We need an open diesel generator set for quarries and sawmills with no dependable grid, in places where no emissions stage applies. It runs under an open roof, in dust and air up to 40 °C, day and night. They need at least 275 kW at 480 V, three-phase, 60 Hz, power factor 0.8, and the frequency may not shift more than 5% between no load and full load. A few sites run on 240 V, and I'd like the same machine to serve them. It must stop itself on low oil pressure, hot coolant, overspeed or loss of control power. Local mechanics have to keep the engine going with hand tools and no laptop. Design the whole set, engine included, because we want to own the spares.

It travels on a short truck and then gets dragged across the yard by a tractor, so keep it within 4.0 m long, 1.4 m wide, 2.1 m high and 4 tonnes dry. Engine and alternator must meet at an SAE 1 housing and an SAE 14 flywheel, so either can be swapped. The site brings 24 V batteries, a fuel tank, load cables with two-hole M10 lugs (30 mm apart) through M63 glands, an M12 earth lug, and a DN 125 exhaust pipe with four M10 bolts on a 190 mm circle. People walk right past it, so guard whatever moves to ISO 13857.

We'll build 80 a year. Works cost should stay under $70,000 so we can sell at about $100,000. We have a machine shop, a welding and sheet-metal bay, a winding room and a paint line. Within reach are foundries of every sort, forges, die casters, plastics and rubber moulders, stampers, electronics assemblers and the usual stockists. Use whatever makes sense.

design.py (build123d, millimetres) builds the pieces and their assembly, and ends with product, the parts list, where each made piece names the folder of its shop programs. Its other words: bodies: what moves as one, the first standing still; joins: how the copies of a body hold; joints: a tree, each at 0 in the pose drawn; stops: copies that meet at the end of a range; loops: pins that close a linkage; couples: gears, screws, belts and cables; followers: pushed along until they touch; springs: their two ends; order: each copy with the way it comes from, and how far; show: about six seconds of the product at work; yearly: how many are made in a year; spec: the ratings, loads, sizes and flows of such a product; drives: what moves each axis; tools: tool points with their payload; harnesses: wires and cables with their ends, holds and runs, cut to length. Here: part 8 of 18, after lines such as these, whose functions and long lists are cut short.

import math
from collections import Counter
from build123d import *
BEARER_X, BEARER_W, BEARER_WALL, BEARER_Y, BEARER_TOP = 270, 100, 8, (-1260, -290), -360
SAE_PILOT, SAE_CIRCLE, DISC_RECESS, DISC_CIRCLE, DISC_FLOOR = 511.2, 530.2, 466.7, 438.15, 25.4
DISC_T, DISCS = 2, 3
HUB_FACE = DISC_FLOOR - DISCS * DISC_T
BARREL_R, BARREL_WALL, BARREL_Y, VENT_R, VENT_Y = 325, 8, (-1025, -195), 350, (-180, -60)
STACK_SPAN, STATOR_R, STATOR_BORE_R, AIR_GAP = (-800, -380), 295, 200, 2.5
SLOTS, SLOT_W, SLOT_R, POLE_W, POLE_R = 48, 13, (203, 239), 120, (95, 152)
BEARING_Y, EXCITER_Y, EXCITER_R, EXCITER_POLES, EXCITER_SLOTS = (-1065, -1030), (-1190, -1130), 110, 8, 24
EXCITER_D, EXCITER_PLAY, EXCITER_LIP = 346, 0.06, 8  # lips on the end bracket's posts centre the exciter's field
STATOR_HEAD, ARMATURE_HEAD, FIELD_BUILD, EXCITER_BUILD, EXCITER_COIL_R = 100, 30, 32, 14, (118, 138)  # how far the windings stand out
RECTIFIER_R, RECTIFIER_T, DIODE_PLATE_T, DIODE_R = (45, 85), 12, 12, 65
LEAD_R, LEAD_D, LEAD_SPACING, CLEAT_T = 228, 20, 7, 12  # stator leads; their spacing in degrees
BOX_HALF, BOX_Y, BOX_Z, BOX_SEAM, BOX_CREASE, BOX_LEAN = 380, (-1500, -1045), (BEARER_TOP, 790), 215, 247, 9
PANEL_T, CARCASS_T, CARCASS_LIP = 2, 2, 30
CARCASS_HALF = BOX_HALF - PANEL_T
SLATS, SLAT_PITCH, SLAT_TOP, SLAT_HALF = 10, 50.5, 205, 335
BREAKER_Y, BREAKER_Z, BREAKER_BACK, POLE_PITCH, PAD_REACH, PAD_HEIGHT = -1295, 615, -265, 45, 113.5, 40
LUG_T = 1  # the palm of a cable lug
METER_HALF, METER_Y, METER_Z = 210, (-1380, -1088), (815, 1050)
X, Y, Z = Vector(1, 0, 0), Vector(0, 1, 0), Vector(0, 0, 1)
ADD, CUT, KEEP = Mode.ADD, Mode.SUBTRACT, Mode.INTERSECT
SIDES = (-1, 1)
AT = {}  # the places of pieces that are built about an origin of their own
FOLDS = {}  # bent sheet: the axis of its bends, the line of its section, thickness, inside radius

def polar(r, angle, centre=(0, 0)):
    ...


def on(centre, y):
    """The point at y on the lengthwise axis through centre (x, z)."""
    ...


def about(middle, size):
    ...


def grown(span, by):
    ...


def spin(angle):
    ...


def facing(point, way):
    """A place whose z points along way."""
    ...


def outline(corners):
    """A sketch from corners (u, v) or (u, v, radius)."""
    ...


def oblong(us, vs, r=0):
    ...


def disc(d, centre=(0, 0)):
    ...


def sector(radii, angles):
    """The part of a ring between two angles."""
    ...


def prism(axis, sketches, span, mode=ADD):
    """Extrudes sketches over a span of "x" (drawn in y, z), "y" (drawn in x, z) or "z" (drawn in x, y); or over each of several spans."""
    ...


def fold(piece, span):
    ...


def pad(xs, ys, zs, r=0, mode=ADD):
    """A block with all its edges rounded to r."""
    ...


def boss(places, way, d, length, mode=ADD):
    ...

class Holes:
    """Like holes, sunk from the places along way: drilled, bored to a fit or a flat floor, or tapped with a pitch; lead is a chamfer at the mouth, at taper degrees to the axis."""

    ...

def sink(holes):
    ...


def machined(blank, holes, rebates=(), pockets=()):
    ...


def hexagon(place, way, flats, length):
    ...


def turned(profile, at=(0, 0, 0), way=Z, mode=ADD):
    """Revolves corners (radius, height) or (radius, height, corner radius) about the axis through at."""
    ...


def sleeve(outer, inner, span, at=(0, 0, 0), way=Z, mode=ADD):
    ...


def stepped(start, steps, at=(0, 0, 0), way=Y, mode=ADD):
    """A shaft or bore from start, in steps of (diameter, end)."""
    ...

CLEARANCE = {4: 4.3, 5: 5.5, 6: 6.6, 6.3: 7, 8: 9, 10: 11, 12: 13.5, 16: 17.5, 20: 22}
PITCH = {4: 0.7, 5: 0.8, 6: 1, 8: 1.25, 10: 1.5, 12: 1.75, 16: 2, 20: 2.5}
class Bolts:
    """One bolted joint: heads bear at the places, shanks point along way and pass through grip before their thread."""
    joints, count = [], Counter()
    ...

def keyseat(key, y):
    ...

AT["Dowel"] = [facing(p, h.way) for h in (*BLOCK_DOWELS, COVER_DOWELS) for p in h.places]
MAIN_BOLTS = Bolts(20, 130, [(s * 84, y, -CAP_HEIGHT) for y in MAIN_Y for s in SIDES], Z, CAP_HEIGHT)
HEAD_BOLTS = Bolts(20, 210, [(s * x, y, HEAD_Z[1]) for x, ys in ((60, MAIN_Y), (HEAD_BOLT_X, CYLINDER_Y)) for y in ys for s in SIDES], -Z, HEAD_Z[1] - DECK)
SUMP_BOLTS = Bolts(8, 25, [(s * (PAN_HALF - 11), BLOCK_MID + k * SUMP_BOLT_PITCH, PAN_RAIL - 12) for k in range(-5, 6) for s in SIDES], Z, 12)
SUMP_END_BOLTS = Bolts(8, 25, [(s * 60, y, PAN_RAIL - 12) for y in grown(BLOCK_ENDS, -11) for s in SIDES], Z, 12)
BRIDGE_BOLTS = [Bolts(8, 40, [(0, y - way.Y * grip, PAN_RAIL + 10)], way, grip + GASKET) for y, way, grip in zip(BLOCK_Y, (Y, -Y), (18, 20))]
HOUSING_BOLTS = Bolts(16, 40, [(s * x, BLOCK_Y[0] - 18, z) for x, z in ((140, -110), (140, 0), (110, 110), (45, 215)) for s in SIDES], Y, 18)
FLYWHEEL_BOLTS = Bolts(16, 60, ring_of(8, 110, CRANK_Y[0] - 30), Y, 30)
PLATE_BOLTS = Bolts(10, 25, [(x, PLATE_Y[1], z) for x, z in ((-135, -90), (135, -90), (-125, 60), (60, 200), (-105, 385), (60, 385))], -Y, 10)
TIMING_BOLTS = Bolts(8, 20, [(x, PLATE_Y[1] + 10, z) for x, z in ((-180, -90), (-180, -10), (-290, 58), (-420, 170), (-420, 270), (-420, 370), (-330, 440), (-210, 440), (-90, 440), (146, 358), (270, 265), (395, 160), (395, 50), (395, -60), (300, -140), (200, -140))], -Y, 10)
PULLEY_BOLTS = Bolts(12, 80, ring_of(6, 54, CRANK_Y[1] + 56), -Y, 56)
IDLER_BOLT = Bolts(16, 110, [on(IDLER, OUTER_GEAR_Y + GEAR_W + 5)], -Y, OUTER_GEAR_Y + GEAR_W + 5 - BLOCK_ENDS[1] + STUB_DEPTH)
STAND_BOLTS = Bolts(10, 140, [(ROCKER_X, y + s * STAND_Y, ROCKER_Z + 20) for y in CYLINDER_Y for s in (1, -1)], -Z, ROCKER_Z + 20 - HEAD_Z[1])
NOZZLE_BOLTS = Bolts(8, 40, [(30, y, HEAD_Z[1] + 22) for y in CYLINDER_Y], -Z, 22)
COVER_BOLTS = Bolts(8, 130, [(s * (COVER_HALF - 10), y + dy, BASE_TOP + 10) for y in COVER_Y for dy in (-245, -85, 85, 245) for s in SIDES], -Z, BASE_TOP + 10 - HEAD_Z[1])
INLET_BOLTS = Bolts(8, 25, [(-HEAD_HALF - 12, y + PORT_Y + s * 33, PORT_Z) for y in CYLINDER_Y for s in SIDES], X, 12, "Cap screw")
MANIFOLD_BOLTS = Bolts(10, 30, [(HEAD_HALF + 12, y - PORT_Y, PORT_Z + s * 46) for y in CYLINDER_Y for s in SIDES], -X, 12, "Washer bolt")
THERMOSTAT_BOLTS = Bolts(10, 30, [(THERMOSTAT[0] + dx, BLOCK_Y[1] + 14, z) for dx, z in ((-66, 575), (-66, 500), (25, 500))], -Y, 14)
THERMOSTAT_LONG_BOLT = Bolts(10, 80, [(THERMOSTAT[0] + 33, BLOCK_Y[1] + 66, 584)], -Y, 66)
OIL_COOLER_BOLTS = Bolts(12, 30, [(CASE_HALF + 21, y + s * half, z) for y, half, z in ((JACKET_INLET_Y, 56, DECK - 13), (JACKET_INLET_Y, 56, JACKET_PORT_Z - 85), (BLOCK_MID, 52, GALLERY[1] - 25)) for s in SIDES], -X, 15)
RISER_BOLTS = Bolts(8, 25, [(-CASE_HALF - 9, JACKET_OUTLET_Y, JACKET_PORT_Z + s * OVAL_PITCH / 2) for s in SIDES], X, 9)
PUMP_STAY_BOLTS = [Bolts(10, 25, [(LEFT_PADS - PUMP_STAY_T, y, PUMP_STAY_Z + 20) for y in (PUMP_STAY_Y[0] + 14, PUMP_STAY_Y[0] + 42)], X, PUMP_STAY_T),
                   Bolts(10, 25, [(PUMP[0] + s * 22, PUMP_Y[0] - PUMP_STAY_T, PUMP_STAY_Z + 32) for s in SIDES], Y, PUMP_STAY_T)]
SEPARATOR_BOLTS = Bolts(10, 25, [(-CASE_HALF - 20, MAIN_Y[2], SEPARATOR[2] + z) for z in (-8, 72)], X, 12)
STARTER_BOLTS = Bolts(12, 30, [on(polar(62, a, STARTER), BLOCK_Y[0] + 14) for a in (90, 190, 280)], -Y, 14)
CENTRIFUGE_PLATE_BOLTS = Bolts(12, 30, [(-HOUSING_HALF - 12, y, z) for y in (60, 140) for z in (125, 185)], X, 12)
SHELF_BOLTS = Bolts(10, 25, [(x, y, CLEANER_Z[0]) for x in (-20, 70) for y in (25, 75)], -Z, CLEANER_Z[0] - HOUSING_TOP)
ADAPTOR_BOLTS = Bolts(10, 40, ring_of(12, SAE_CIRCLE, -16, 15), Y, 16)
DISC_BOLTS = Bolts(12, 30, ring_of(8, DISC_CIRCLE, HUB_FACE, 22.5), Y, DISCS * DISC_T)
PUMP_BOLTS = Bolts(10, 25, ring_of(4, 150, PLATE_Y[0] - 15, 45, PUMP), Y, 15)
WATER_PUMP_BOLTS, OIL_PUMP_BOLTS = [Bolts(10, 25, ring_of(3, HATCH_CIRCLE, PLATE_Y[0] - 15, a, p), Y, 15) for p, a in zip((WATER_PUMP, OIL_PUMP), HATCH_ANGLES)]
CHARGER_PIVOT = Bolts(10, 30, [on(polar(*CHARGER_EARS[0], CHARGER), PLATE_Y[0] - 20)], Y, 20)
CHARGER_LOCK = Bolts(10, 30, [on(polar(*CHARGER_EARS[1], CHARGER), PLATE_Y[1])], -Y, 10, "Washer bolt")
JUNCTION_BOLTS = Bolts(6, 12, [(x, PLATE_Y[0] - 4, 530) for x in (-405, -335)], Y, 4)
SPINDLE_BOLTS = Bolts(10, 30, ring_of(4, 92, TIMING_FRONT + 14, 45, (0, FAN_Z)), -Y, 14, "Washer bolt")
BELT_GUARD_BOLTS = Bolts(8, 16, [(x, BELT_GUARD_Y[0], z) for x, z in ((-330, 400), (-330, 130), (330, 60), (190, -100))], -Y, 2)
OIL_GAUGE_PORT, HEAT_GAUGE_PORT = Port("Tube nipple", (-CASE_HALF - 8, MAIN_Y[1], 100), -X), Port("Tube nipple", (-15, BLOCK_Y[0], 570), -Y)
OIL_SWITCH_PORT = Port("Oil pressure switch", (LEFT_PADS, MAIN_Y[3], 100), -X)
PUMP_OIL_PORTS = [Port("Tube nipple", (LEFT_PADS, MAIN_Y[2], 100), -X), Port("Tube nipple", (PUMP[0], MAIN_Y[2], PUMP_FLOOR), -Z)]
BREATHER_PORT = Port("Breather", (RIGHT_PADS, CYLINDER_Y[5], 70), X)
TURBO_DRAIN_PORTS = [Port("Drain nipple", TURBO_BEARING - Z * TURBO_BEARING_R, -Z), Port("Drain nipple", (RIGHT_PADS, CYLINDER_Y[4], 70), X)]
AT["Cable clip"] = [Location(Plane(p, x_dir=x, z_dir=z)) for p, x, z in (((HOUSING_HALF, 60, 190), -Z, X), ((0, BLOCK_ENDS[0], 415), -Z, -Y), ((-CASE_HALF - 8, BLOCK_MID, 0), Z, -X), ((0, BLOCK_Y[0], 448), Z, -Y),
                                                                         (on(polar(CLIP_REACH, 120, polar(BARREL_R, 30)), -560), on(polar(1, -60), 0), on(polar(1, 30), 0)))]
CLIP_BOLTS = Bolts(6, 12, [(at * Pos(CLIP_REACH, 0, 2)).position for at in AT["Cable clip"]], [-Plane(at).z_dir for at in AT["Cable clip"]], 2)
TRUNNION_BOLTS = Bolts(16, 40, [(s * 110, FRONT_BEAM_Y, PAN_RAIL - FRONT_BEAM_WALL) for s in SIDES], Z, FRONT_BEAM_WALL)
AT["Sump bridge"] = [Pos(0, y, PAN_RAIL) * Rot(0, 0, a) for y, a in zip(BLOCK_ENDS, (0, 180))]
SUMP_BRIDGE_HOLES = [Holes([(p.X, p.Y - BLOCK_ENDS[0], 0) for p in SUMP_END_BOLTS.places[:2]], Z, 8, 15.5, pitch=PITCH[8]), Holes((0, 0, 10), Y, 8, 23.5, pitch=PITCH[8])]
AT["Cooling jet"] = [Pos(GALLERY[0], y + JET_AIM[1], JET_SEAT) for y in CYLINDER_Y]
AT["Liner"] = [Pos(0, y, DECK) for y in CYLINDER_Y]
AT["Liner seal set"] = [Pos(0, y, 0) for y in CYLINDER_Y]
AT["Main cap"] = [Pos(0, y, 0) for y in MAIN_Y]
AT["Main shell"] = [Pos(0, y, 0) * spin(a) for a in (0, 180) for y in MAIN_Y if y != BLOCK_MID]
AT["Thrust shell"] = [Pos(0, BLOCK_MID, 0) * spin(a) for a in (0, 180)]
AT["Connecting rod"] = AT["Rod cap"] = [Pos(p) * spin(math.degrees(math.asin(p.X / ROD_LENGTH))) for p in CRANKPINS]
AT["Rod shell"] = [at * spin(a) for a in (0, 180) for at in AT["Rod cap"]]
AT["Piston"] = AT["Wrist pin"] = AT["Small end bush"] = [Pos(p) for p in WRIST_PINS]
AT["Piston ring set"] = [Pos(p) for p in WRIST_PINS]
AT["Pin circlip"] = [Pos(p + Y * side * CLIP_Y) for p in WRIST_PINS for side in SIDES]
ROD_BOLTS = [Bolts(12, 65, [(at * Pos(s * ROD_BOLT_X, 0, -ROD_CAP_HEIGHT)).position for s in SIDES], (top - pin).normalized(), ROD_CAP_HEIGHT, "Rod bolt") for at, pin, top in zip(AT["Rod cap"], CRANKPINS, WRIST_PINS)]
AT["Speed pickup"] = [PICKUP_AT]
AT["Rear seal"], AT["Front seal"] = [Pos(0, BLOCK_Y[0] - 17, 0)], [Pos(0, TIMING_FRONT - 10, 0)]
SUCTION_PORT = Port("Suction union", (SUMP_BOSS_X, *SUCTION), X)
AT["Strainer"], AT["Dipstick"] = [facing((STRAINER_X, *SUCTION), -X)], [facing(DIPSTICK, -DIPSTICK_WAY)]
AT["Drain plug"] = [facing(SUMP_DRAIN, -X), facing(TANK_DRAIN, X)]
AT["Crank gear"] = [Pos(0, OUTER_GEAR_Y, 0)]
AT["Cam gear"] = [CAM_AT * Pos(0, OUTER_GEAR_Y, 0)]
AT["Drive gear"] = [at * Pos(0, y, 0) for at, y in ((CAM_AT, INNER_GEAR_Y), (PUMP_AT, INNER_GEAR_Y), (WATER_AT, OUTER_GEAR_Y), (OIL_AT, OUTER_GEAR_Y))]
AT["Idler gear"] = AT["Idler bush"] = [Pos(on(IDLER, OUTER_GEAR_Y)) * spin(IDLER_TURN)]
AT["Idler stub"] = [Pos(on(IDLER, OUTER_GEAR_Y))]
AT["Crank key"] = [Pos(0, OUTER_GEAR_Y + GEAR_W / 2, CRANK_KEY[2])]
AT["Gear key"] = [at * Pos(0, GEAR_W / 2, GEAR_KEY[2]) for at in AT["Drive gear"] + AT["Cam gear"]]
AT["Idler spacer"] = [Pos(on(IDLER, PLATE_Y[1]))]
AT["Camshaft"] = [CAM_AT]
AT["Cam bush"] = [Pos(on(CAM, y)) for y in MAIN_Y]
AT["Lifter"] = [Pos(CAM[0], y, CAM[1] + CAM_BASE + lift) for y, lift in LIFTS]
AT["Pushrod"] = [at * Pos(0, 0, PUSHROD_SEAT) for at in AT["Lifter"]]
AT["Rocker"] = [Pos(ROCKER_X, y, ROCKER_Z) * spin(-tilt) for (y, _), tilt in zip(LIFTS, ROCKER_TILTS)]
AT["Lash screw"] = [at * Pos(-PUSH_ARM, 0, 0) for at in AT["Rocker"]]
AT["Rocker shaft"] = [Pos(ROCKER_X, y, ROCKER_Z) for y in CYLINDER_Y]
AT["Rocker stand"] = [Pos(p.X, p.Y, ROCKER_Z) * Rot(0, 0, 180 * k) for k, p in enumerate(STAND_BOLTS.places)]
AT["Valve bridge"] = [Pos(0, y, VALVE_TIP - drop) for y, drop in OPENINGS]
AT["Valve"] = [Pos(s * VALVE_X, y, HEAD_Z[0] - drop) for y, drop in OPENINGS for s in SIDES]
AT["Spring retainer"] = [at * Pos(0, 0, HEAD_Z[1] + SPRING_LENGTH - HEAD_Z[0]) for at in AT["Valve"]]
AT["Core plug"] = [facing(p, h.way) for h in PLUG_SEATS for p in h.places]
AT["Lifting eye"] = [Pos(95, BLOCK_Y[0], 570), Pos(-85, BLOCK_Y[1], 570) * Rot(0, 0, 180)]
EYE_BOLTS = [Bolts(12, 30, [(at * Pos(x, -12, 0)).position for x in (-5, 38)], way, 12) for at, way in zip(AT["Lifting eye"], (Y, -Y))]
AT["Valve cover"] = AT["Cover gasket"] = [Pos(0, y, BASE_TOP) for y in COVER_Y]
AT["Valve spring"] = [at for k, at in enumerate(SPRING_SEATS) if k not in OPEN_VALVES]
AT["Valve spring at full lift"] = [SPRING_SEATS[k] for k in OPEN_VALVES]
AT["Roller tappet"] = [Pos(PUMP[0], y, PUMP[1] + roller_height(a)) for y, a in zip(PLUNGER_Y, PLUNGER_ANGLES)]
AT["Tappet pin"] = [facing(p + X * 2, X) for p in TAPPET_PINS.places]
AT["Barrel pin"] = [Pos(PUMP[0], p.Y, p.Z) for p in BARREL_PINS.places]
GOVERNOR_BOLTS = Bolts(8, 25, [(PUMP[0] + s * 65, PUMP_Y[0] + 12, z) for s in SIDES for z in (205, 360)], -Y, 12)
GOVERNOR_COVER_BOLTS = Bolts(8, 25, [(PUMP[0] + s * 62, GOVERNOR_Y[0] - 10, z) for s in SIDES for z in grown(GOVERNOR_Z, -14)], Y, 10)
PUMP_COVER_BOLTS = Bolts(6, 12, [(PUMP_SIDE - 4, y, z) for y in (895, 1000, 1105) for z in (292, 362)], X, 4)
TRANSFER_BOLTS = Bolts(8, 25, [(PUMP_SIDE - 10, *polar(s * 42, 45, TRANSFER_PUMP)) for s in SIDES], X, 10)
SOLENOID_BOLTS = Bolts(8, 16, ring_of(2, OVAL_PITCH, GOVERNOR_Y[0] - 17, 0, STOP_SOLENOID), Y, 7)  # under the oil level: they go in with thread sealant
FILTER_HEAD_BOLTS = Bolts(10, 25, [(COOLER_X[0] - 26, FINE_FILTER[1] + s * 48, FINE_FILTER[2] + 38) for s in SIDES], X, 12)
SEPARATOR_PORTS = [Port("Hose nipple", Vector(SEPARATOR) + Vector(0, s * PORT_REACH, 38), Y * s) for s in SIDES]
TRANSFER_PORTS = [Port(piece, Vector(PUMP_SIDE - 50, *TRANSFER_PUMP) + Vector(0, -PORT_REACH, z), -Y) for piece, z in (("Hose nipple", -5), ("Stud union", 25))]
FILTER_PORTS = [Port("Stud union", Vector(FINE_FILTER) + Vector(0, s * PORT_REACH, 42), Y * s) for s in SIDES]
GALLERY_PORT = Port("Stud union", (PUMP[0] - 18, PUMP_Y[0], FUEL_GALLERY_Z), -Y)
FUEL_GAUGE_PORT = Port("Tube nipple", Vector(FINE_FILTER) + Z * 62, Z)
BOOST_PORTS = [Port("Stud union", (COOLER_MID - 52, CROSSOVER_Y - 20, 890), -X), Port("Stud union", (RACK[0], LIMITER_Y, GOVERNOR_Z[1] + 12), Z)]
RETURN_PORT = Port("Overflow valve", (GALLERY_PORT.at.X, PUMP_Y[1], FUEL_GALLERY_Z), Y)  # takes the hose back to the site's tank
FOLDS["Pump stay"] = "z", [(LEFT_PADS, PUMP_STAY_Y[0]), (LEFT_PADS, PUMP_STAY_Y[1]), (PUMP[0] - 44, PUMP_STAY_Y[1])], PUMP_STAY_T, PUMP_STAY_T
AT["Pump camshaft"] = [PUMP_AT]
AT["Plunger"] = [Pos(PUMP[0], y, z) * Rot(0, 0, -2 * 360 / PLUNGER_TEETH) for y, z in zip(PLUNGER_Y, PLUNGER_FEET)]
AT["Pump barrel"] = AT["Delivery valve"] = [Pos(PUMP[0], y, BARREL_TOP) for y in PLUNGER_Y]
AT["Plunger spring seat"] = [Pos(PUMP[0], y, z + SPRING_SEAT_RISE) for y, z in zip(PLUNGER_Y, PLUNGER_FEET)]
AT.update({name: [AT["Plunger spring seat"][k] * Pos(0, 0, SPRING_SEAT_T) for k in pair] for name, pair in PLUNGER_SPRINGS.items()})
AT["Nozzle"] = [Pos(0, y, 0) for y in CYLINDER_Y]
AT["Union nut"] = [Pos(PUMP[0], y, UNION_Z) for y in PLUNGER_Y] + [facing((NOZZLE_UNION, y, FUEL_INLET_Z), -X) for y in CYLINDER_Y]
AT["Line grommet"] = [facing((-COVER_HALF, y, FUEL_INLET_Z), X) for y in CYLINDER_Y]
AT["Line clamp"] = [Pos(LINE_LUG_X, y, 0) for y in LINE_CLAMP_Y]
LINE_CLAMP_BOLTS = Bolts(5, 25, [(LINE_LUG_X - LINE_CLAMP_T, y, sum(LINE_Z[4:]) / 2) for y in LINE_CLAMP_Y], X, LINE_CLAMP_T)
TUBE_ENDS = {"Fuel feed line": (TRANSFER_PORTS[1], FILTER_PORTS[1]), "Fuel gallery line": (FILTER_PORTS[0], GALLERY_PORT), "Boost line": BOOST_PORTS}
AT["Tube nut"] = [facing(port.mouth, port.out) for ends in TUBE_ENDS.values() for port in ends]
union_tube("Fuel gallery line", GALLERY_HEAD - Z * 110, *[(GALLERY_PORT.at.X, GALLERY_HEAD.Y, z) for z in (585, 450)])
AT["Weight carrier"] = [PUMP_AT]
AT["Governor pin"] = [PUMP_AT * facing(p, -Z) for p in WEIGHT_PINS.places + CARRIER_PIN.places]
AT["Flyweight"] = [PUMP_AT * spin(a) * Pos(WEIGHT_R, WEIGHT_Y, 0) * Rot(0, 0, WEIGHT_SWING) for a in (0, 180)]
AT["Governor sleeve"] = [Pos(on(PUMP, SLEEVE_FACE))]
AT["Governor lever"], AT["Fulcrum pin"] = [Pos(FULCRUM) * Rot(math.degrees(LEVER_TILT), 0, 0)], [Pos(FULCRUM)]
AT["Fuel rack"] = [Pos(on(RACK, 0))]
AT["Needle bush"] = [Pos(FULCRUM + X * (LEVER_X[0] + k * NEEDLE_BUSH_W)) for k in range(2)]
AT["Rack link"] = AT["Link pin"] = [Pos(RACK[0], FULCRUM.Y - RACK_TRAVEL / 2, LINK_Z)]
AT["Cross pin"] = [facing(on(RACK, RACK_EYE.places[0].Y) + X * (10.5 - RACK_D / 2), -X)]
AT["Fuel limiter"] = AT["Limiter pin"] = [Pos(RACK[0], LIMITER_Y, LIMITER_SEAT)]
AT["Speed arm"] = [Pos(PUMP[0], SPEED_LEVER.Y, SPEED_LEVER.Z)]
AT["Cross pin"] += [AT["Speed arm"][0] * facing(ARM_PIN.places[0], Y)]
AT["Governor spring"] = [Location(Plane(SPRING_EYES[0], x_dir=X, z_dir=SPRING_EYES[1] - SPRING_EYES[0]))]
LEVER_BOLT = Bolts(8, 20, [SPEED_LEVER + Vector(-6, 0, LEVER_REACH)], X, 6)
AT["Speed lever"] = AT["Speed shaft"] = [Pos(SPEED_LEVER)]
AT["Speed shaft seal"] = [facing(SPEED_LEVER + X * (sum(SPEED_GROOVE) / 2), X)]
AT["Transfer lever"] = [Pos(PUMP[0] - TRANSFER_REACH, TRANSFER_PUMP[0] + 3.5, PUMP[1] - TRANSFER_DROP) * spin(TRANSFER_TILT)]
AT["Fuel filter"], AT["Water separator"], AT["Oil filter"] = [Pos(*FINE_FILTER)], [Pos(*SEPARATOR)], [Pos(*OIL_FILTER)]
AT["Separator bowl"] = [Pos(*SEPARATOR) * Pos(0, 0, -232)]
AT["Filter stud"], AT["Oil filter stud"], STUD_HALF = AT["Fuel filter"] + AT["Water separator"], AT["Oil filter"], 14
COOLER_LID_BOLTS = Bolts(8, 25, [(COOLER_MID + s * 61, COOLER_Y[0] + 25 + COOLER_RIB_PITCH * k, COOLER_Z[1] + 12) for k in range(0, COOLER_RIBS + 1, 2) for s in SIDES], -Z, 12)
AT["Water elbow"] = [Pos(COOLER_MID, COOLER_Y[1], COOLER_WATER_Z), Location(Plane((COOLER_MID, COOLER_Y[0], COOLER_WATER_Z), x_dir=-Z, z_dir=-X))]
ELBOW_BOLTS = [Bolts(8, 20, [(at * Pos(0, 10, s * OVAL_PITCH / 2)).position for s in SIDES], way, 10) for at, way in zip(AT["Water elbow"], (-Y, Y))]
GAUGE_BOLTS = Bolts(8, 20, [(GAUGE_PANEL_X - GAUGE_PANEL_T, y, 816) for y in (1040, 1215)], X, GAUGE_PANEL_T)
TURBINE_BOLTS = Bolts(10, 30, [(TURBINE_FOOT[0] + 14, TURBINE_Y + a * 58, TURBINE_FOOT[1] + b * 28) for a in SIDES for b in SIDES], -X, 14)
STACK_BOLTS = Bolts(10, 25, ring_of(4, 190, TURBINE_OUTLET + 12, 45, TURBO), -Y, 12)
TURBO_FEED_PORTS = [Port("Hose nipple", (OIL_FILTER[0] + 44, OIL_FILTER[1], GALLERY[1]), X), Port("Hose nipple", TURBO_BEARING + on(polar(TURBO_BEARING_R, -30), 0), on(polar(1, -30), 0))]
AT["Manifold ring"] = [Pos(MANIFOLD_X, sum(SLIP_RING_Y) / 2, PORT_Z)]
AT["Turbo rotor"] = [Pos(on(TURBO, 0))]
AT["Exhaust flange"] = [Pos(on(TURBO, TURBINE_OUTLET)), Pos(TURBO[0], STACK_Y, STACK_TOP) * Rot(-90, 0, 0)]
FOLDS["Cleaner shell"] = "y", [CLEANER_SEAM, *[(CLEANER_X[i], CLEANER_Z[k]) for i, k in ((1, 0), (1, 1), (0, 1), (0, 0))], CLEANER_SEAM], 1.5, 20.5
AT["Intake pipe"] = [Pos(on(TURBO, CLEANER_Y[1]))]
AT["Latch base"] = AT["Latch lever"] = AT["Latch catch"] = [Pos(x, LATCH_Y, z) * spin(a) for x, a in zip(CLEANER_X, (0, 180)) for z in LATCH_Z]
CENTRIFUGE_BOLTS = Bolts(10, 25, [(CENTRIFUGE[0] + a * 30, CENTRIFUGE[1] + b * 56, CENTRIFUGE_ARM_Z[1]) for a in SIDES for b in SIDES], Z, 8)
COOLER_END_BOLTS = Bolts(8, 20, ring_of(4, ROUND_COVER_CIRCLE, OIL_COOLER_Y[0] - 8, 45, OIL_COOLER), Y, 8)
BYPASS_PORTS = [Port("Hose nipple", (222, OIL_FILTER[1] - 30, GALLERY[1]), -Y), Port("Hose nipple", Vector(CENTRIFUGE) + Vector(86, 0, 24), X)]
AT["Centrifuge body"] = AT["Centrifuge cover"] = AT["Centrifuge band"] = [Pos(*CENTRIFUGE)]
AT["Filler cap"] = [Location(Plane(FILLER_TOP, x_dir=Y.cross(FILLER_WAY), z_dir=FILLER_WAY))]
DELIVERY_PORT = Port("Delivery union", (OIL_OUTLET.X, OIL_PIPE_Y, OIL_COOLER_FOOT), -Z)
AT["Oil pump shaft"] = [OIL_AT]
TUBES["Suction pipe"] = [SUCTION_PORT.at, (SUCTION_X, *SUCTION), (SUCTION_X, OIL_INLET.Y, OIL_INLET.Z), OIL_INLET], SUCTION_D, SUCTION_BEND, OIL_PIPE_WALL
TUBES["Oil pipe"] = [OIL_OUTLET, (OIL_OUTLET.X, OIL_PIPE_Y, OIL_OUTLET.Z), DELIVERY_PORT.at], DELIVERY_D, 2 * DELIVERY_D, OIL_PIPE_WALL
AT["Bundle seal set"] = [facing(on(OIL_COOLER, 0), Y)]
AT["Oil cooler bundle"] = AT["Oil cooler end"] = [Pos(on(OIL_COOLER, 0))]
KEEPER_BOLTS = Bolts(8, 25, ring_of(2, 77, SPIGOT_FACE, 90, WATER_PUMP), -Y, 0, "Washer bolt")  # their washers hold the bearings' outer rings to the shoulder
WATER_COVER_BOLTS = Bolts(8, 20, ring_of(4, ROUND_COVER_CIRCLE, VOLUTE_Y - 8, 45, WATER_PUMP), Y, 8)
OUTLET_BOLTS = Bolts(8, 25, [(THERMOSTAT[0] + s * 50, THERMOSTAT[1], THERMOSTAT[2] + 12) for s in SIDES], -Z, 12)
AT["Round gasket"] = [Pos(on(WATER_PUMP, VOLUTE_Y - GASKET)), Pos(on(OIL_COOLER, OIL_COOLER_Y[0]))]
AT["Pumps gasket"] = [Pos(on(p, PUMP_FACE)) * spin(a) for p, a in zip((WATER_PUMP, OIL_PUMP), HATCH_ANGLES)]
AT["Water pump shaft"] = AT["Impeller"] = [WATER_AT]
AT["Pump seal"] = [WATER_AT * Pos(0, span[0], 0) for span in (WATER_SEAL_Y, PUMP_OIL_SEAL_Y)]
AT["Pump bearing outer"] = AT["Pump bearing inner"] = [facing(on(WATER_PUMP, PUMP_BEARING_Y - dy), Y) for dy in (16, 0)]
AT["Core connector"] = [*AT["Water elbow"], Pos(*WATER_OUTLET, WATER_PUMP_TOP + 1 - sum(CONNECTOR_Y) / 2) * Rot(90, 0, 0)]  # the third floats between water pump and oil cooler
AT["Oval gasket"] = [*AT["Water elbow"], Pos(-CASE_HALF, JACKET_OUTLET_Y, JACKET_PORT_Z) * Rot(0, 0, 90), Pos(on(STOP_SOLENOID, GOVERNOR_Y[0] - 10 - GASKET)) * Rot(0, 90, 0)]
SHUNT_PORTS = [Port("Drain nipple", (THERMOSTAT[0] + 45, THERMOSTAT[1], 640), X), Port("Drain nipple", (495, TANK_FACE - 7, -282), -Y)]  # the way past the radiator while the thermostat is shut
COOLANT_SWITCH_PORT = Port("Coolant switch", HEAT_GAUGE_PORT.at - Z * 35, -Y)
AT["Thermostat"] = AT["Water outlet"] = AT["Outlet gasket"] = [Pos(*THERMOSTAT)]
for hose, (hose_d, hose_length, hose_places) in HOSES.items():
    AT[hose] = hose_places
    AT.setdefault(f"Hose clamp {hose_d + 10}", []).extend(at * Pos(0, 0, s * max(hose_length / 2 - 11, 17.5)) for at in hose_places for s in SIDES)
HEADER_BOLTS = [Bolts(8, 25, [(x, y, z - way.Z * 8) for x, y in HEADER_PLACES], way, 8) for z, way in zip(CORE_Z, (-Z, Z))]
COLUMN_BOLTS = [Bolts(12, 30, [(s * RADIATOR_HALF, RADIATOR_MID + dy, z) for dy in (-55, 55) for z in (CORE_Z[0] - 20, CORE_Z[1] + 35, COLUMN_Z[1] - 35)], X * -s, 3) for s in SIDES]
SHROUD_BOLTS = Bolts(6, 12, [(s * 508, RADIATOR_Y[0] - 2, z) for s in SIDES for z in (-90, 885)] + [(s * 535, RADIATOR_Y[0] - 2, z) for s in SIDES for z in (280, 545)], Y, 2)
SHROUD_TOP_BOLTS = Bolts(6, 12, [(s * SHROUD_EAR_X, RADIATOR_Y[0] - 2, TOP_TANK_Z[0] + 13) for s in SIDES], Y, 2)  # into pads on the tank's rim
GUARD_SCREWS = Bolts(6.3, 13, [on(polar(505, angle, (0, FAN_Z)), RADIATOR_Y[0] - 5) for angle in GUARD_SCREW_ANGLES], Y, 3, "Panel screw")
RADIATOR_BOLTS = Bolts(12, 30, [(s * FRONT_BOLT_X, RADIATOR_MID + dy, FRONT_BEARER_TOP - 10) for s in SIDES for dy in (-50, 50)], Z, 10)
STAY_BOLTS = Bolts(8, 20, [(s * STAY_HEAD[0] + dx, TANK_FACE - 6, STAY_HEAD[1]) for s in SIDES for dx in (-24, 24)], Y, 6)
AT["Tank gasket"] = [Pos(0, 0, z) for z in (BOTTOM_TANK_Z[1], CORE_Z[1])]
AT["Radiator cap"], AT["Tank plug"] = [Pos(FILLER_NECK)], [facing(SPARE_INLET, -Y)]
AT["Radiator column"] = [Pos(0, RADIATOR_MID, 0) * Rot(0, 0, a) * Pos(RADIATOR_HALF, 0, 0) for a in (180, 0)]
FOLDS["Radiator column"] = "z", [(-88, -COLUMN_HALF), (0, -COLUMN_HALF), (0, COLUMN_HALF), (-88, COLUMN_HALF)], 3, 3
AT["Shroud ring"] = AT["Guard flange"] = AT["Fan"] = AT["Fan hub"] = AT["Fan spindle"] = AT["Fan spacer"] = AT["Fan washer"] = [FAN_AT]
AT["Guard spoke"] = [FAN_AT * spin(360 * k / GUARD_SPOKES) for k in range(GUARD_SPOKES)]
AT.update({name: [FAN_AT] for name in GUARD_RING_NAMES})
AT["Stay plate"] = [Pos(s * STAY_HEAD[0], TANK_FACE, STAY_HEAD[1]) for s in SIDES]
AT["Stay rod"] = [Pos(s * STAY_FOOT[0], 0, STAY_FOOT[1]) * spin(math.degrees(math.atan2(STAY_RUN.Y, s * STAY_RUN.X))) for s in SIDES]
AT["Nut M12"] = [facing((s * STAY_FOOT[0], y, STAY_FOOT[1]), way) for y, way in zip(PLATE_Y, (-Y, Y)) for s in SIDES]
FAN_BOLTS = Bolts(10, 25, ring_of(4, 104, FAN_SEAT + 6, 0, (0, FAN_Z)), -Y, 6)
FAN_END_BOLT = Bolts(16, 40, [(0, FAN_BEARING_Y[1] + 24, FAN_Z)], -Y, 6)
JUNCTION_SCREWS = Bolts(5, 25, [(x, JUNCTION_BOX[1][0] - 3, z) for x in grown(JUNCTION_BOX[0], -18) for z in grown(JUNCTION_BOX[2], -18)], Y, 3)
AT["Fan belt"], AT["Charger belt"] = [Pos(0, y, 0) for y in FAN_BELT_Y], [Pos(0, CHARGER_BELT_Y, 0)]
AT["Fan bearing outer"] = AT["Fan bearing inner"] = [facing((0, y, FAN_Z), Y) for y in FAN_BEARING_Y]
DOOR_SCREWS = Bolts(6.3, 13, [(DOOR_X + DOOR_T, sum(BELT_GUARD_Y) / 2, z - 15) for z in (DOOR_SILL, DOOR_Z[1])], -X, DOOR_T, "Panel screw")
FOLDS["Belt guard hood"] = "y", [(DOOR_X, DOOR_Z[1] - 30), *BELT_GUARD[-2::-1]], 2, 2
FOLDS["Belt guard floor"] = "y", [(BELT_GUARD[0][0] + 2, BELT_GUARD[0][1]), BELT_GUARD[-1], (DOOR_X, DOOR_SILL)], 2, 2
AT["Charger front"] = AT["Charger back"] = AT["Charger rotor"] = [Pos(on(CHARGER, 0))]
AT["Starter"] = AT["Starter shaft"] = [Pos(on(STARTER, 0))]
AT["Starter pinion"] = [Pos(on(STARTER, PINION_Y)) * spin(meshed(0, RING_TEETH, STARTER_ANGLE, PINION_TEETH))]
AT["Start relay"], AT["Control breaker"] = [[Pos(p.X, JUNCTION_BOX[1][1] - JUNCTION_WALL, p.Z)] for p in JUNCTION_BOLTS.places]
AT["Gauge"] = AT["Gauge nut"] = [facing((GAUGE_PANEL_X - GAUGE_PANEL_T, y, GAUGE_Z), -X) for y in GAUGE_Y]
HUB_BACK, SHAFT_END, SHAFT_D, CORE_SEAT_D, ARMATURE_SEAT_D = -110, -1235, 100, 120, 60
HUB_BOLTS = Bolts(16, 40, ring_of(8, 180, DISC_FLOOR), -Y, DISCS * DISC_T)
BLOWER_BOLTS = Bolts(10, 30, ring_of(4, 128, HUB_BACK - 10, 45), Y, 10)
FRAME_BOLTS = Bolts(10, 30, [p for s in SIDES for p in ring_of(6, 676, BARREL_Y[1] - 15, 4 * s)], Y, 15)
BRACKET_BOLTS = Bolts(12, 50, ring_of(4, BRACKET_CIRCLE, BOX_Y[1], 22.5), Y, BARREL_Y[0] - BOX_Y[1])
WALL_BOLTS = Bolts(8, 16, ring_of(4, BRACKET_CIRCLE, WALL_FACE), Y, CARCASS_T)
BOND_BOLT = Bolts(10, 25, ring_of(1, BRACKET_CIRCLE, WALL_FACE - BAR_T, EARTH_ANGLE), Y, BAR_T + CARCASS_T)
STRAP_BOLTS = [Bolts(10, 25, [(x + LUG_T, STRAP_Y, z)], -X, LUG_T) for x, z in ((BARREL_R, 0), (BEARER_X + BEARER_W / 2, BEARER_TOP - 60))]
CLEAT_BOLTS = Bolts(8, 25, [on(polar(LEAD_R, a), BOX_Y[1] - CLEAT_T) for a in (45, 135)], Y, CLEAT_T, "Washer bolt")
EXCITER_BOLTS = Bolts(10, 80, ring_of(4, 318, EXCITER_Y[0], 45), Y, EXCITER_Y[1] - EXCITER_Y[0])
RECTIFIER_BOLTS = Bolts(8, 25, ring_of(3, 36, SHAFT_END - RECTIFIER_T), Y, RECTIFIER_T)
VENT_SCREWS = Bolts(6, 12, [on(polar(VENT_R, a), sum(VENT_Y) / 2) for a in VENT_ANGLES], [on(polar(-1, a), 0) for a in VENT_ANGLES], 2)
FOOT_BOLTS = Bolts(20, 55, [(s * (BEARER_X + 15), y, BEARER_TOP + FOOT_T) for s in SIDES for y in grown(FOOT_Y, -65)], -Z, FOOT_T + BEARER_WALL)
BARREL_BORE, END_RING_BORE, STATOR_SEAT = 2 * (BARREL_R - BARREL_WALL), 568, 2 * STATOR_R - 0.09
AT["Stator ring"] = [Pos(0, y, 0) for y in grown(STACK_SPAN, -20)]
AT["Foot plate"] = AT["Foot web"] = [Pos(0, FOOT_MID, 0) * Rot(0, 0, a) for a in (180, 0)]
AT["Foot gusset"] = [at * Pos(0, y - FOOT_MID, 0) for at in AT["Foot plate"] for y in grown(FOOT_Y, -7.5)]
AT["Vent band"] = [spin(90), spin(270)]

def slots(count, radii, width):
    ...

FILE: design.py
def slot_winding(count, radii, width, span, heads, reach):
    """Conductors in the slots, joined by the end turns."""
    with BuildPart() as winding:
        prism("y", slots(count, radii, width), grown(span, reach / 5))
        for end, way in zip(span, SIDES):
            near, far, r = end + way * reach / 6, end + way * reach, reach / 5
            turned([(heads[0], near), (heads[1], near, r / 2), (heads[1], far, r), (heads[0], far, r)], way=Y)
    return winding.part


def make_stator_winding():  # four poles, two-thirds pitch, two turns a coil, two paths
    return slot_winding(SLOTS, SLOT_R, SLOT_W, STACK_SPAN, (SLOT_R[0] - 1, SLOT_R[1] + 16), STATOR_HEAD)


ROTOR_STEPS = [(55, EXCITER_Y[0]), (ARMATURE_SEAT_D + 0.06, EXCITER_Y[1]), (68, BEARING_Y[0]), (70.02, BEARING_Y[1]), (90, STACK_SPAN[0]), (CORE_SEAT_D + 0.06, STACK_SPAN[1]), (128, STACK_SPAN[1] + 25), (108, HUB_BACK), (SHAFT_D + 0.06, HUB_FACE - 4)]
ROTOR_KEY_W, ROTOR_KEYWAY = 28, 6.4  # DIN 6885
ROTOR_KEYSEATS = [((ROTOR_KEY_W, 100, d / 2 - 10), y) for d, y in ((SHAFT_D, HUB_BACK + 62), (CORE_SEAT_D, sum(STACK_SPAN) / 2))]
LEAD_WAY_D, LEAD_EXIT = 16, Vector(0, STACK_SPAN[0] - 130, 45)  # the field leads pass under the bearing


def rotor_shaft_holes():
    return [Holes((0, SHAFT_END, 0), Y, LEAD_WAY_D, LEAD_EXIT.Y + 10 - SHAFT_END), Holes(LEAD_EXIT, -Z, LEAD_WAY_D, LEAD_EXIT.Z), *RECTIFIER_BOLTS.tapped()]


def make_rotor_shaft():
    with BuildPart() as shaft:
        stepped(SHAFT_END, ROTOR_STEPS)
        for seat in ROTOR_KEYSEATS:
            keyseat(*seat)
        sink(rotor_shaft_holes())
    return shaft.part


AT["Rotor key"] = [Pos(0, y, key[2]) for key, y in ROTOR_KEYSEATS]
CAGE_BAR_D, CAGE_PLATE_T = 10, 3
CAGE_PLACES = [polar(186, pole + a) for pole in range(0, 360, 90) for a in (-20, 0, 20)]
AT["Damper bar"] = [Pos(on(p, 0)) for p in CAGE_PLACES]
AT["Damper plate"] = [Pos(0, y, 0) for y in grown(STACK_SPAN, CAGE_PLATE_T / 2)]


def rotor_keyway(d):
    return oblong(about(0, ROTOR_KEY_W), (0, d / 2 + ROTOR_KEYWAY))


def pole_cross(neck, bar_hole):
    pole = (oblong((0, STATOR_BORE_R), about(0, neck)) + oblong((POLE_R[1], STATOR_BORE_R), (-105, 105))) & disc(2 * (STATOR_BORE_R - AIR_GAP))
    return oblong(about(0, 2 * POLE_R[0]), about(0, 2 * POLE_R[0])) + [Rot(0, 0, 90 * k) * pole for k in range(4)] - [disc(bar_hole, p) for p in CAGE_PLACES]


def make_rotor_core(d=CORE_SEAT_D):  # four salient poles
    with BuildPart() as core:
        prism("y", pole_cross(POLE_W, CAGE_BAR_D + 0.2) - disc(d) - rotor_keyway(CORE_SEAT_D), STACK_SPAN)
    return core.part


def make_damper_bar():
    with BuildPart() as bar:
        prism("y", disc(CAGE_BAR_D), grown(STACK_SPAN, CAGE_PLATE_T + 2))
    return bar.part


def make_damper_plate():  # closes the damper winding at each end of the rotor
    with BuildPart() as plate:
        prism("y", pole_cross(POLE_W - 8, CAGE_BAR_D + 0.1) - disc(CORE_SEAT_D + 16), about(0, CAGE_PLATE_T))
    return plate.part


COIL_CORNER = 4
FIELD_BACK, EXCITER_FRONT = STACK_SPAN[0] - COIL_CORNER - FIELD_BUILD, EXCITER_Y[1] + COIL_CORNER + EXCITER_BUILD


def pole_coil(width, span, build, radii):
    with BuildPart() as coil:
        prism("z", oblong(about(0, width + 2 * build), grown(span, build + COIL_CORNER), build + COIL_CORNER) - oblong(about(0, width), grown(span, COIL_CORNER), COIL_CORNER), radii)
    return coil.part


AT["Field coil"] = [spin(90 * k) for k in range(4)]


def make_field_coil():
    return pole_coil(POLE_W, STACK_SPAN, FIELD_BUILD, POLE_R)


AT["Coil brace"] = [at * Pos(0, sum(STACK_SPAN) / 2, 0) for at in AT["Field coil"]]
BRACE_T, BRACE_VENT = 25, Holes((113, 12.5, 113), -Y, 25, 25)


def make_coil_brace():  # caught under two pole shoes, it keeps the coil sides from bowing out; air passes through it
    side, (root, shoe) = POLE_W / 2 + FIELD_BUILD, POLE_R
    half = [(side, root + 5), (side, shoe), (side + 12, shoe)]
    with BuildPart() as brace:
        prism("y", outline(half + [corner[::-1] for corner in half[::-1]]), about(0, BRACE_T))
        sink([BRACE_VENT])
    return brace.part


HUB_STEPS = [(152, HUB_FACE - 30), (215, HUB_FACE), (130, DISC_FLOOR)]


def make_drive_hub():
    with BuildPart() as hub:
        stepped(HUB_BACK, HUB_STEPS)
        prism("y", disc(SHAFT_D) + rotor_keyway(SHAFT_D), (HUB_BACK, DISC_FLOOR), CUT)
        HUB_BOLTS.tap()
        BLOWER_BOLTS.tap()
    return hub.part


AT["Drive disc"] = [Pos(0, HUB_FACE + k * DISC_T, 0) for k in range(DISCS)]


def make_drive_disc():  # SAE 14 disc
    with BuildPart() as plate:
        sleeve(DISC_RECESS - 0.1, 130.2, (0, DISC_T), way=Y)
        DISC_BOLTS.clear(AT["Drive disc"][0])
        HUB_BOLTS.clear(AT["Drive disc"][0])
    return plate.part

def rotor_fan_casting():
    with BuildPart() as fan:
        turned([(50, HUB_BACK), (100, HUB_BACK), (238, HUB_BACK + 28), (238, HUB_BACK + 20), (100, HUB_BACK - 10), (50, HUB_BACK - 10)], way=Y)
        blade = Solid.extrude(Pos(0, 0, -3) * outline([(130, HUB_BACK), (236, HUB_BACK + 23), (236, BARREL_Y[1] - 3), (165, BARREL_Y[1] - 3, 15)]).face(), Z * 6)
        add([spin(30 * k + 15) * blade for k in range(12)])
        pad((-15, 15), (HUB_BACK - 10, HUB_BACK), (0, 58), mode=CUT)  # passes the hub's key
    return fan.part


def rotor_fan_holes():
    return [Holes((0, HUB_BACK, 0), -Y, 108.1, 10, bored=True), *BLOWER_BOLTS.cleared()]


def make_rotor_fan():
    return machined(rotor_fan_casting(), rotor_fan_holes())


BRACKET_REBATE, BRACKET_HUB_Y = ((END_RING_BORE / 2 - 0.05, BARREL_R), (BARREL_Y[0], BARREL_Y[0] + 8)), (BEARING_Y[0] - 12, BARREL_Y[0] + 5)


def end_bracket_casting():
    face, back, (rear, front) = BARREL_Y[0], BOX_Y[1], BRACKET_HUB_Y
    window = outline([(118, -70, 20), (200, -156, 20), (250, -70, 120), (250, 70, 120), (200, 156, 20), (118, 70, 20)])
    with BuildPart() as bracket:
        turned([(38, front), (95, front), (100, face), (262, face), (262, face + 8), (BARREL_R, face + 8), (BARREL_R, back), (102, back, 6), (98, rear, 4), (38, rear)], way=Y)
        prism("y", [Rot(0, 0, 90 * k) * window for k in range(4)], (back, face), CUT)
        boss([Vector(p.X, back, p.Z) for p in EXCITER_BOLTS.places], -Y, 28, back - EXCITER_Y[1] + 3)
        prism("y", [Rot(0, 0, 45 + 90 * k) * oblong((EXCITER_D / 2 - 10, EXCITER_D / 2 + 9), about(0, 20), 4) for k in range(4)], (EXCITER_Y[1] - EXCITER_LIP, back))
    return bracket.part


def end_bracket_holes():  # a light J7 seat with end room: the crank's thrust shell locates the rotor
    seat = Holes((0, BRACKET_HUB_Y[1], 0), -Y, 149.99, BRACKET_HUB_Y[1] - BEARING_Y[0] + 3, bored=True)
    return [seat, *BRACKET_BOLTS.cleared(), *[h for joint in (WALL_BOLTS, BOND_BOLT, CLEAT_BOLTS, EXCITER_BOLTS) for h in joint.tapped()]]


def make_end_bracket():
    return machined(end_bracket_casting(), end_bracket_holes(), [BRACKET_REBATE, ((EXCITER_R, EXCITER_D / 2), EXCITER_Y)])


AT["Rotor bearing outer"] = AT["Rotor bearing inner"] = [facing((0, BEARING_Y[0], 0), Y)]


def make_exciter_field_core(d=EXCITER_D - EXCITER_PLAY):
    with BuildPart() as core:
        sleeve(d, 290, EXCITER_Y, way=Y)
        prism("y", slots(EXCITER_POLES, (100, 150), 40), EXCITER_Y)
        prism("y", slots(EXCITER_POLES, (100, 118), 62), EXCITER_Y)
        prism("y", disc(2 * EXCITER_R + 2), EXCITER_Y, CUT)
        EXCITER_BOLTS.clear()
    return core.part


CROSSOVER_R = grown(EXCITER_COIL_R, -5)


def make_exciter_field_winding():  # eight coils of one wire, which crosses from pole to pole in a laced ring
    coil = pole_coil(40, EXCITER_Y, EXCITER_BUILD, EXCITER_COIL_R)
    with BuildPart() as winding:
        add([spin(360 * k / EXCITER_POLES) * coil for k in range(EXCITER_POLES)])
        sleeve(2 * CROSSOVER_R[1], 2 * CROSSOVER_R[0], (EXCITER_FRONT - 2, EXCITER_FRONT + 6), way=Y)
    return winding.part


EXCITER_SLOT_R = (EXCITER_R - 22, EXCITER_R - 2)


def make_exciter_armature(d=ARMATURE_SEAT_D):
    with BuildPart() as core:
        sleeve(2 * EXCITER_R, d, EXCITER_Y, way=Y)
        prism("y", slots(EXCITER_SLOTS, EXCITER_SLOT_R, 10), EXCITER_Y, CUT)
        prism("y", slots(EXCITER_SLOTS, (EXCITER_R - 2, EXCITER_R + 1), 3) + [disc(20, polar(55, 90 * k)) for k in range(4)], EXCITER_Y, CUT)
    return core.part


def make_exciter_winding():
    return slot_winding(EXCITER_SLOTS, EXCITER_SLOT_R, 10, EXCITER_Y, (EXCITER_R - 28, EXCITER_R - 1), ARMATURE_HEAD)


# ---- Rotating rectifier: three diodes on the plus plate, three on the minus plate, a varistor across the two
DIODE_PLATE_Y = (SHAFT_END - RECTIFIER_T - DIODE_PLATE_T, SHAFT_END - RECTIFIER_T)
DIODE_PLATE_ARC, DIODE_ANGLES, PLATE_SCREW_ANGLE, DIODE_HEIGHT = (15, 165), (55, 90, 125), 25, 25
VARISTOR_SCREWS, FIELD_SCREWS = [Bolts(5, 25, [on(polar(DIODE_R, a), DIODE_PLATE_Y[0] - LUG_T) for a in about(side, 2 * PLATE_SCREW_ANGLE)], Y, DIODE_PLATE_T + LUG_T) for side in (0, 180)]
DIODE_SEATS = Holes([on(polar(DIODE_R, a), DIODE_PLATE_Y[0]) for a in DIODE_ANGLES], Y, 6, DIODE_PLATE_T, pitch=PITCH[6])
AT["Diode plate"] = [spin(0), spin(180)]
AT["Forward diode"], AT["Reverse diode"] = [[at * spin(a) * Pos(DIODE_R, DIODE_PLATE_Y[0], 0) * Rot(90, 0, 0) for a in DIODE_ANGLES] for at in AT["Diode plate"]]


def make_rectifier_hub():
    with BuildPart() as hub:
        sleeve(2 * RECTIFIER_R[1], LEAD_WAY_D, (DIODE_PLATE_Y[1], SHAFT_END), way=Y)
        RECTIFIER_BOLTS.clear()
        VARISTOR_SCREWS.tap()
        FIELD_SCREWS.tap()
    return hub.part


def diode_plate_blank():
    with BuildPart() as plate:
        prism("y", sector(RECTIFIER_R, DIODE_PLATE_ARC), DIODE_PLATE_Y)
    return plate.part


def diode_plate_holes():
    return [DIODE_SEATS, Holes([on(polar(DIODE_R, a), DIODE_PLATE_Y[0]) for a in (PLATE_SCREW_ANGLE, 180 - PLATE_SCREW_ANGLE)], Y, CLEARANCE[6], DIODE_PLATE_T)]


def make_diode_plate():
    return machined(diode_plate_blank(), diode_plate_holes())


def make_stud_diode():  # DO-5 case
    with BuildPart() as diode:
        stepped(-11, [(6, 0), (14, 11), (5, 15)], way=Z)
        hexagon((0, 0, 0), Z, 17, 4)
        prism("x", oblong((-3.5, 3.5), (14, DIODE_HEIGHT), 3), (-1, 1))
    return diode.part


def make_varistor():
    face = DIODE_PLATE_Y[0]
    with BuildPart() as varistor:
        pad(about(DIODE_R, 34), (face - 14, DIODE_PLATE_Y[1]), (-10, 10), 3)
        prism("y", sector(about(DIODE_R, 12), about(0, 2 * PLATE_SCREW_ANGLE + 12)), (face - LUG_T, face))
        VARISTOR_SCREWS.clear()
    return varistor.part


# ---- Stator leads: T1 to T3 leave by the bracket's left window, the others by the top one, in the order of their studs
LINE_LEADS, BOARD_LEADS = (1, 2, 3), (4, 7, 5, 8, 6, 9, 10, 11, 12)
LEAD_ANGLES = {n: 152 + k * LEAD_SPACING for k, n in enumerate(LINE_LEADS)} | {n: 90 + (4 - k) * LEAD_SPACING for k, n in enumerate(BOARD_LEADS)}
CLEAT_HOLES = Holes([on(polar(LEAD_R, a), BOX_Y[1] - CLEAT_T) for a in LEAD_ANGLES.values()], Y, LEAD_D + 0.5, CLEAT_T)


def make_lead_cleat():  # braces the leads against a short circuit's pull
    with BuildPart() as cleat:
        prism("y", sector(about(LEAD_R, 44), (41, max(LEAD_ANGLES.values()) + 5)), (BOX_Y[1] - CLEAT_T, BOX_Y[1]))
        sink([CLEAT_HOLES])
        CLEAT_BOLTS.clear()
    return cleat.part


# ======================================================================== Terminal box

LEAN = math.tan(math.radians(BOX_LEAN))
END_Y = BOX_Y[0] + PANEL_T
SLOPE = Pos(0, END_Y, BOX_CREASE + 0.4) * Rot(-BOX_LEAN, 0, 0)  # the carcass's sloped face: y points into the box, z up the slope
SLOPE_IN, SLOPE_LENGTH = Y.rotate(Axis.X, -BOX_LEAN), 547


def end_y(z):
    """Where the carcass's end lies at that height."""
    return END_Y + max(z - BOX_CREASE, 0) * LEAN


def panel_screws(places, way):
    return Bolts(6.3, 13, places, way, PANEL_T, "Panel screw")


LIP_Y, SCREW_Z, STRAP_Z = BOX_Y[1] - 17, BOX_Z[1] - 18, 475
LOWER_SCREWS = [panel_screws([(s * BOX_HALF, y, z) for y in (LIP_Y, END_Y + 17) for z in (BOX_Z[0] + 18, -70, BOX_SEAM - 18)], X * -s) for s in SIDES]
UPPER_PATTERN = [(y, z) for z in (BOX_SEAM + 13, 405, 588, SCREW_Z) for y in (LIP_Y, end_y(z) + 17)] + [(-1262, BOX_SEAM + 13), (-1222, SCREW_Z)]
UPPER_SCREWS = [panel_screws([(s * BOX_HALF, y, z) for y, z in UPPER_PATTERN + [(BREAKER_Y + dy, STRAP_Z) for dy in (-70, 70) if s < 0]], X * -s) for s in SIDES]
SLOPE_SCREWS = panel_screws([(SLOPE * Pos(x, -PANEL_T, z)).position for x, z in ((-335, SLOPE_LENGTH - 14), (0, SLOPE_LENGTH - 14), (335, SLOPE_LENGTH - 14), (-358, 262), (358, 262))], SLOPE_IN)
APRON_SCREWS = panel_screws([(x, BOX_Y[0], BOX_SEAM + 14) for x in (-335, 0, 335)], Y)
BOX_FLOOR_BOLTS = Bolts(8, 16, [(s * BEARER_X, BEARER_Y[0] + 40, BOX_Z[0] + CARCASS_T) for s in SIDES], -Z, CARCASS_T)
MOUNTS = [(s * (METER_HALF - 40), y) for s in SIDES for y in (METER_Y[0] + 45, METER_Y[1] - 57)]
POWER_ENTRY, SIGNAL_ENTRY = METER_ENTRIES = [(s * 110, -1190) for s in SIDES]

LOOM_ENTRY, SOCKET_HEIGHT, SOCKET_DEPTH = (310, 215), 16, 22
GLANDS = [(BREAKER_Y + s * 50, 310) for s in SIDES]


def channel(face, way):
    """The section of a carcass sheet whose outer face lies at face, with a lip toward way at each side."""
    w = CARCASS_HALF * way
    return [(-w, face + way * CARCASS_LIP), (-w, face), (w, face), (w, face + way * CARCASS_LIP)], CARCASS_T, CARCASS_T


FOLDS.update({"Box back": ("z", *channel(BOX_Y[1], -1)), "Box floor": ("y", *channel(BOX_Z[0], 1)), "Box roof": ("y", *channel(BOX_Z[1], -1)), "Louvre frame": ("z", *channel(END_Y, 1)), "Slope frame": ("z", *channel(0, 1))})
BETWEEN_BENDS = about(0, 2 * CARCASS_HALF - 4 * CARCASS_T)


def make_box_back():
    y = BOX_Y[1]
    with BuildPart() as back:
        fold("Box back", (BOX_Z[0], BOX_Z[1] - CARCASS_T))
        prism("y", [disc(530), disc(32.3, LOOM_ENTRY)] + [disc(32, (p.X, p.Z)) for p in BRACKET_BOLTS.places], (y - CARCASS_T, y), CUT)
        for joint in (WALL_BOLTS, BOND_BOLT, POST_FEET, EARTH_STUD, LINK_STUD):
            joint.clear()
        for joint in (*LOWER_SCREWS, *UPPER_SCREWS):
            joint.tap()
        standoff_holes(REGULATOR_SCREWS)
    return back.part


def make_box_floor():
    with BuildPart() as floor:
        fold("Box floor", grown((END_Y, BOX_Y[1]), -CARCASS_LIP))
        pad(BETWEEN_BENDS, grown((END_Y, BOX_Y[1]), -CARCASS_T), (BOX_Z[0], BOX_Z[0] + CARCASS_T))
        BOX_FLOOR_BOLTS.clear()
    return floor.part


def make_box_roof():
    top = BOX_Z[1]
    with BuildPart() as roof:
        fold("Box roof", (end_y(top) + CARCASS_LIP + 1, BOX_Y[1] - CARCASS_LIP))
        pad(BETWEEN_BENDS, (end_y(top), BOX_Y[1]), (top - CARCASS_T, top))
        prism("z", [disc(9, p) for p in MOUNTS] + [disc(32, p) for p in METER_ENTRIES], (top - CARCASS_T, top), CUT)
        for joint in UPPER_SCREWS:
            joint.tap()
    return roof.part


def make_louvre_frame():
    with BuildPart() as frame:
        fold("Louvre frame", (BOX_Z[0], BOX_CREASE))
        prism("y", oblong(about(0, 2 * SLAT_HALF), (SLAT_TOP - SLATS * SLAT_PITCH - 3, SLAT_TOP + 3)), (END_Y, END_Y + CARCASS_T), CUT)
        for joint in (*LOWER_SCREWS, *UPPER_SCREWS, APRON_SCREWS):
            joint.tap()
    return frame.part


AT["Slat"] = [Pos(0, END_Y, SLAT_TOP - k * SLAT_PITCH) for k in range(SLATS)]
FOLDS["Slat"] = "x", [(13, 0), (0, -22), (0, 3 - SLAT_PITCH)], CARCASS_T, CARCASS_T


def make_slat():
    with BuildPart() as slat:
        fold("Slat", about(0, 2 * SLAT_HALF))
    return slat.part


AT["Slope frame"] = [SLOPE]


def make_slope_frame():
    with BuildPart() as frame:
        fold("Slope frame", (5, SLOPE_LENGTH - 1))
        pad(BETWEEN_BENDS, (0, CARCASS_T), (0, SLOPE_LENGTH + 0.3))
        prism("y", oblong(about(0, 2 * SLAT_HALF), (20, SLOPE_LENGTH - 24), 10), (0, CARCASS_T), CUT)
        for joint in (*UPPER_SCREWS, SLOPE_SCREWS):
            joint.tap(SLOPE)
    return frame.part


AT["Seam strap"] = [Pos(s * (CARCASS_HALF - CARCASS_T / 2), 0, 0) for s in SIDES]


def make_seam_strap():  # it flares at the box's back for a longer weld
    back, front = grown((END_Y, BOX_Y[1]), -CARCASS_LIP)
    edge = [(back, 56), (front - 40, 56), (front, 136)]
    with BuildPart() as strap:
        prism("x", outline([(y, BOX_SEAM + s * w / 2) for s in SIDES for y, w in edge[::s]]), about(0, CARCASS_T))
        UPPER_SCREWS[0].tap(AT["Seam strap"][0])
    return strap.part


def make_breaker_strap():
    lip = CARCASS_LIP / math.cos(math.radians(BOX_LEAN))
    with BuildPart() as strap:
        prism("x", outline([(end_y(z) + lip, z) for z in about(STRAP_Z, 56)] + [(BOX_Y[1] - CARCASS_LIP, z) for z in about(STRAP_Z, -56)]), (-CARCASS_HALF, CARCASS_T - CARCASS_HALF))
        UPPER_SCREWS[0].tap()
    return strap.part


AT["Lower panel"] = [Pos(s * (BOX_HALF - PANEL_T / 2), 0, 0) for s in SIDES]


def make_lower_panel():
    with BuildPart() as panel:
        prism("x", oblong((END_Y, BOX_Y[1]), (BOX_Z[0], BOX_SEAM - 1), 2), about(0, PANEL_T))
        LOWER_SCREWS[0].clear(AT["Lower panel"][0])
    return panel.part
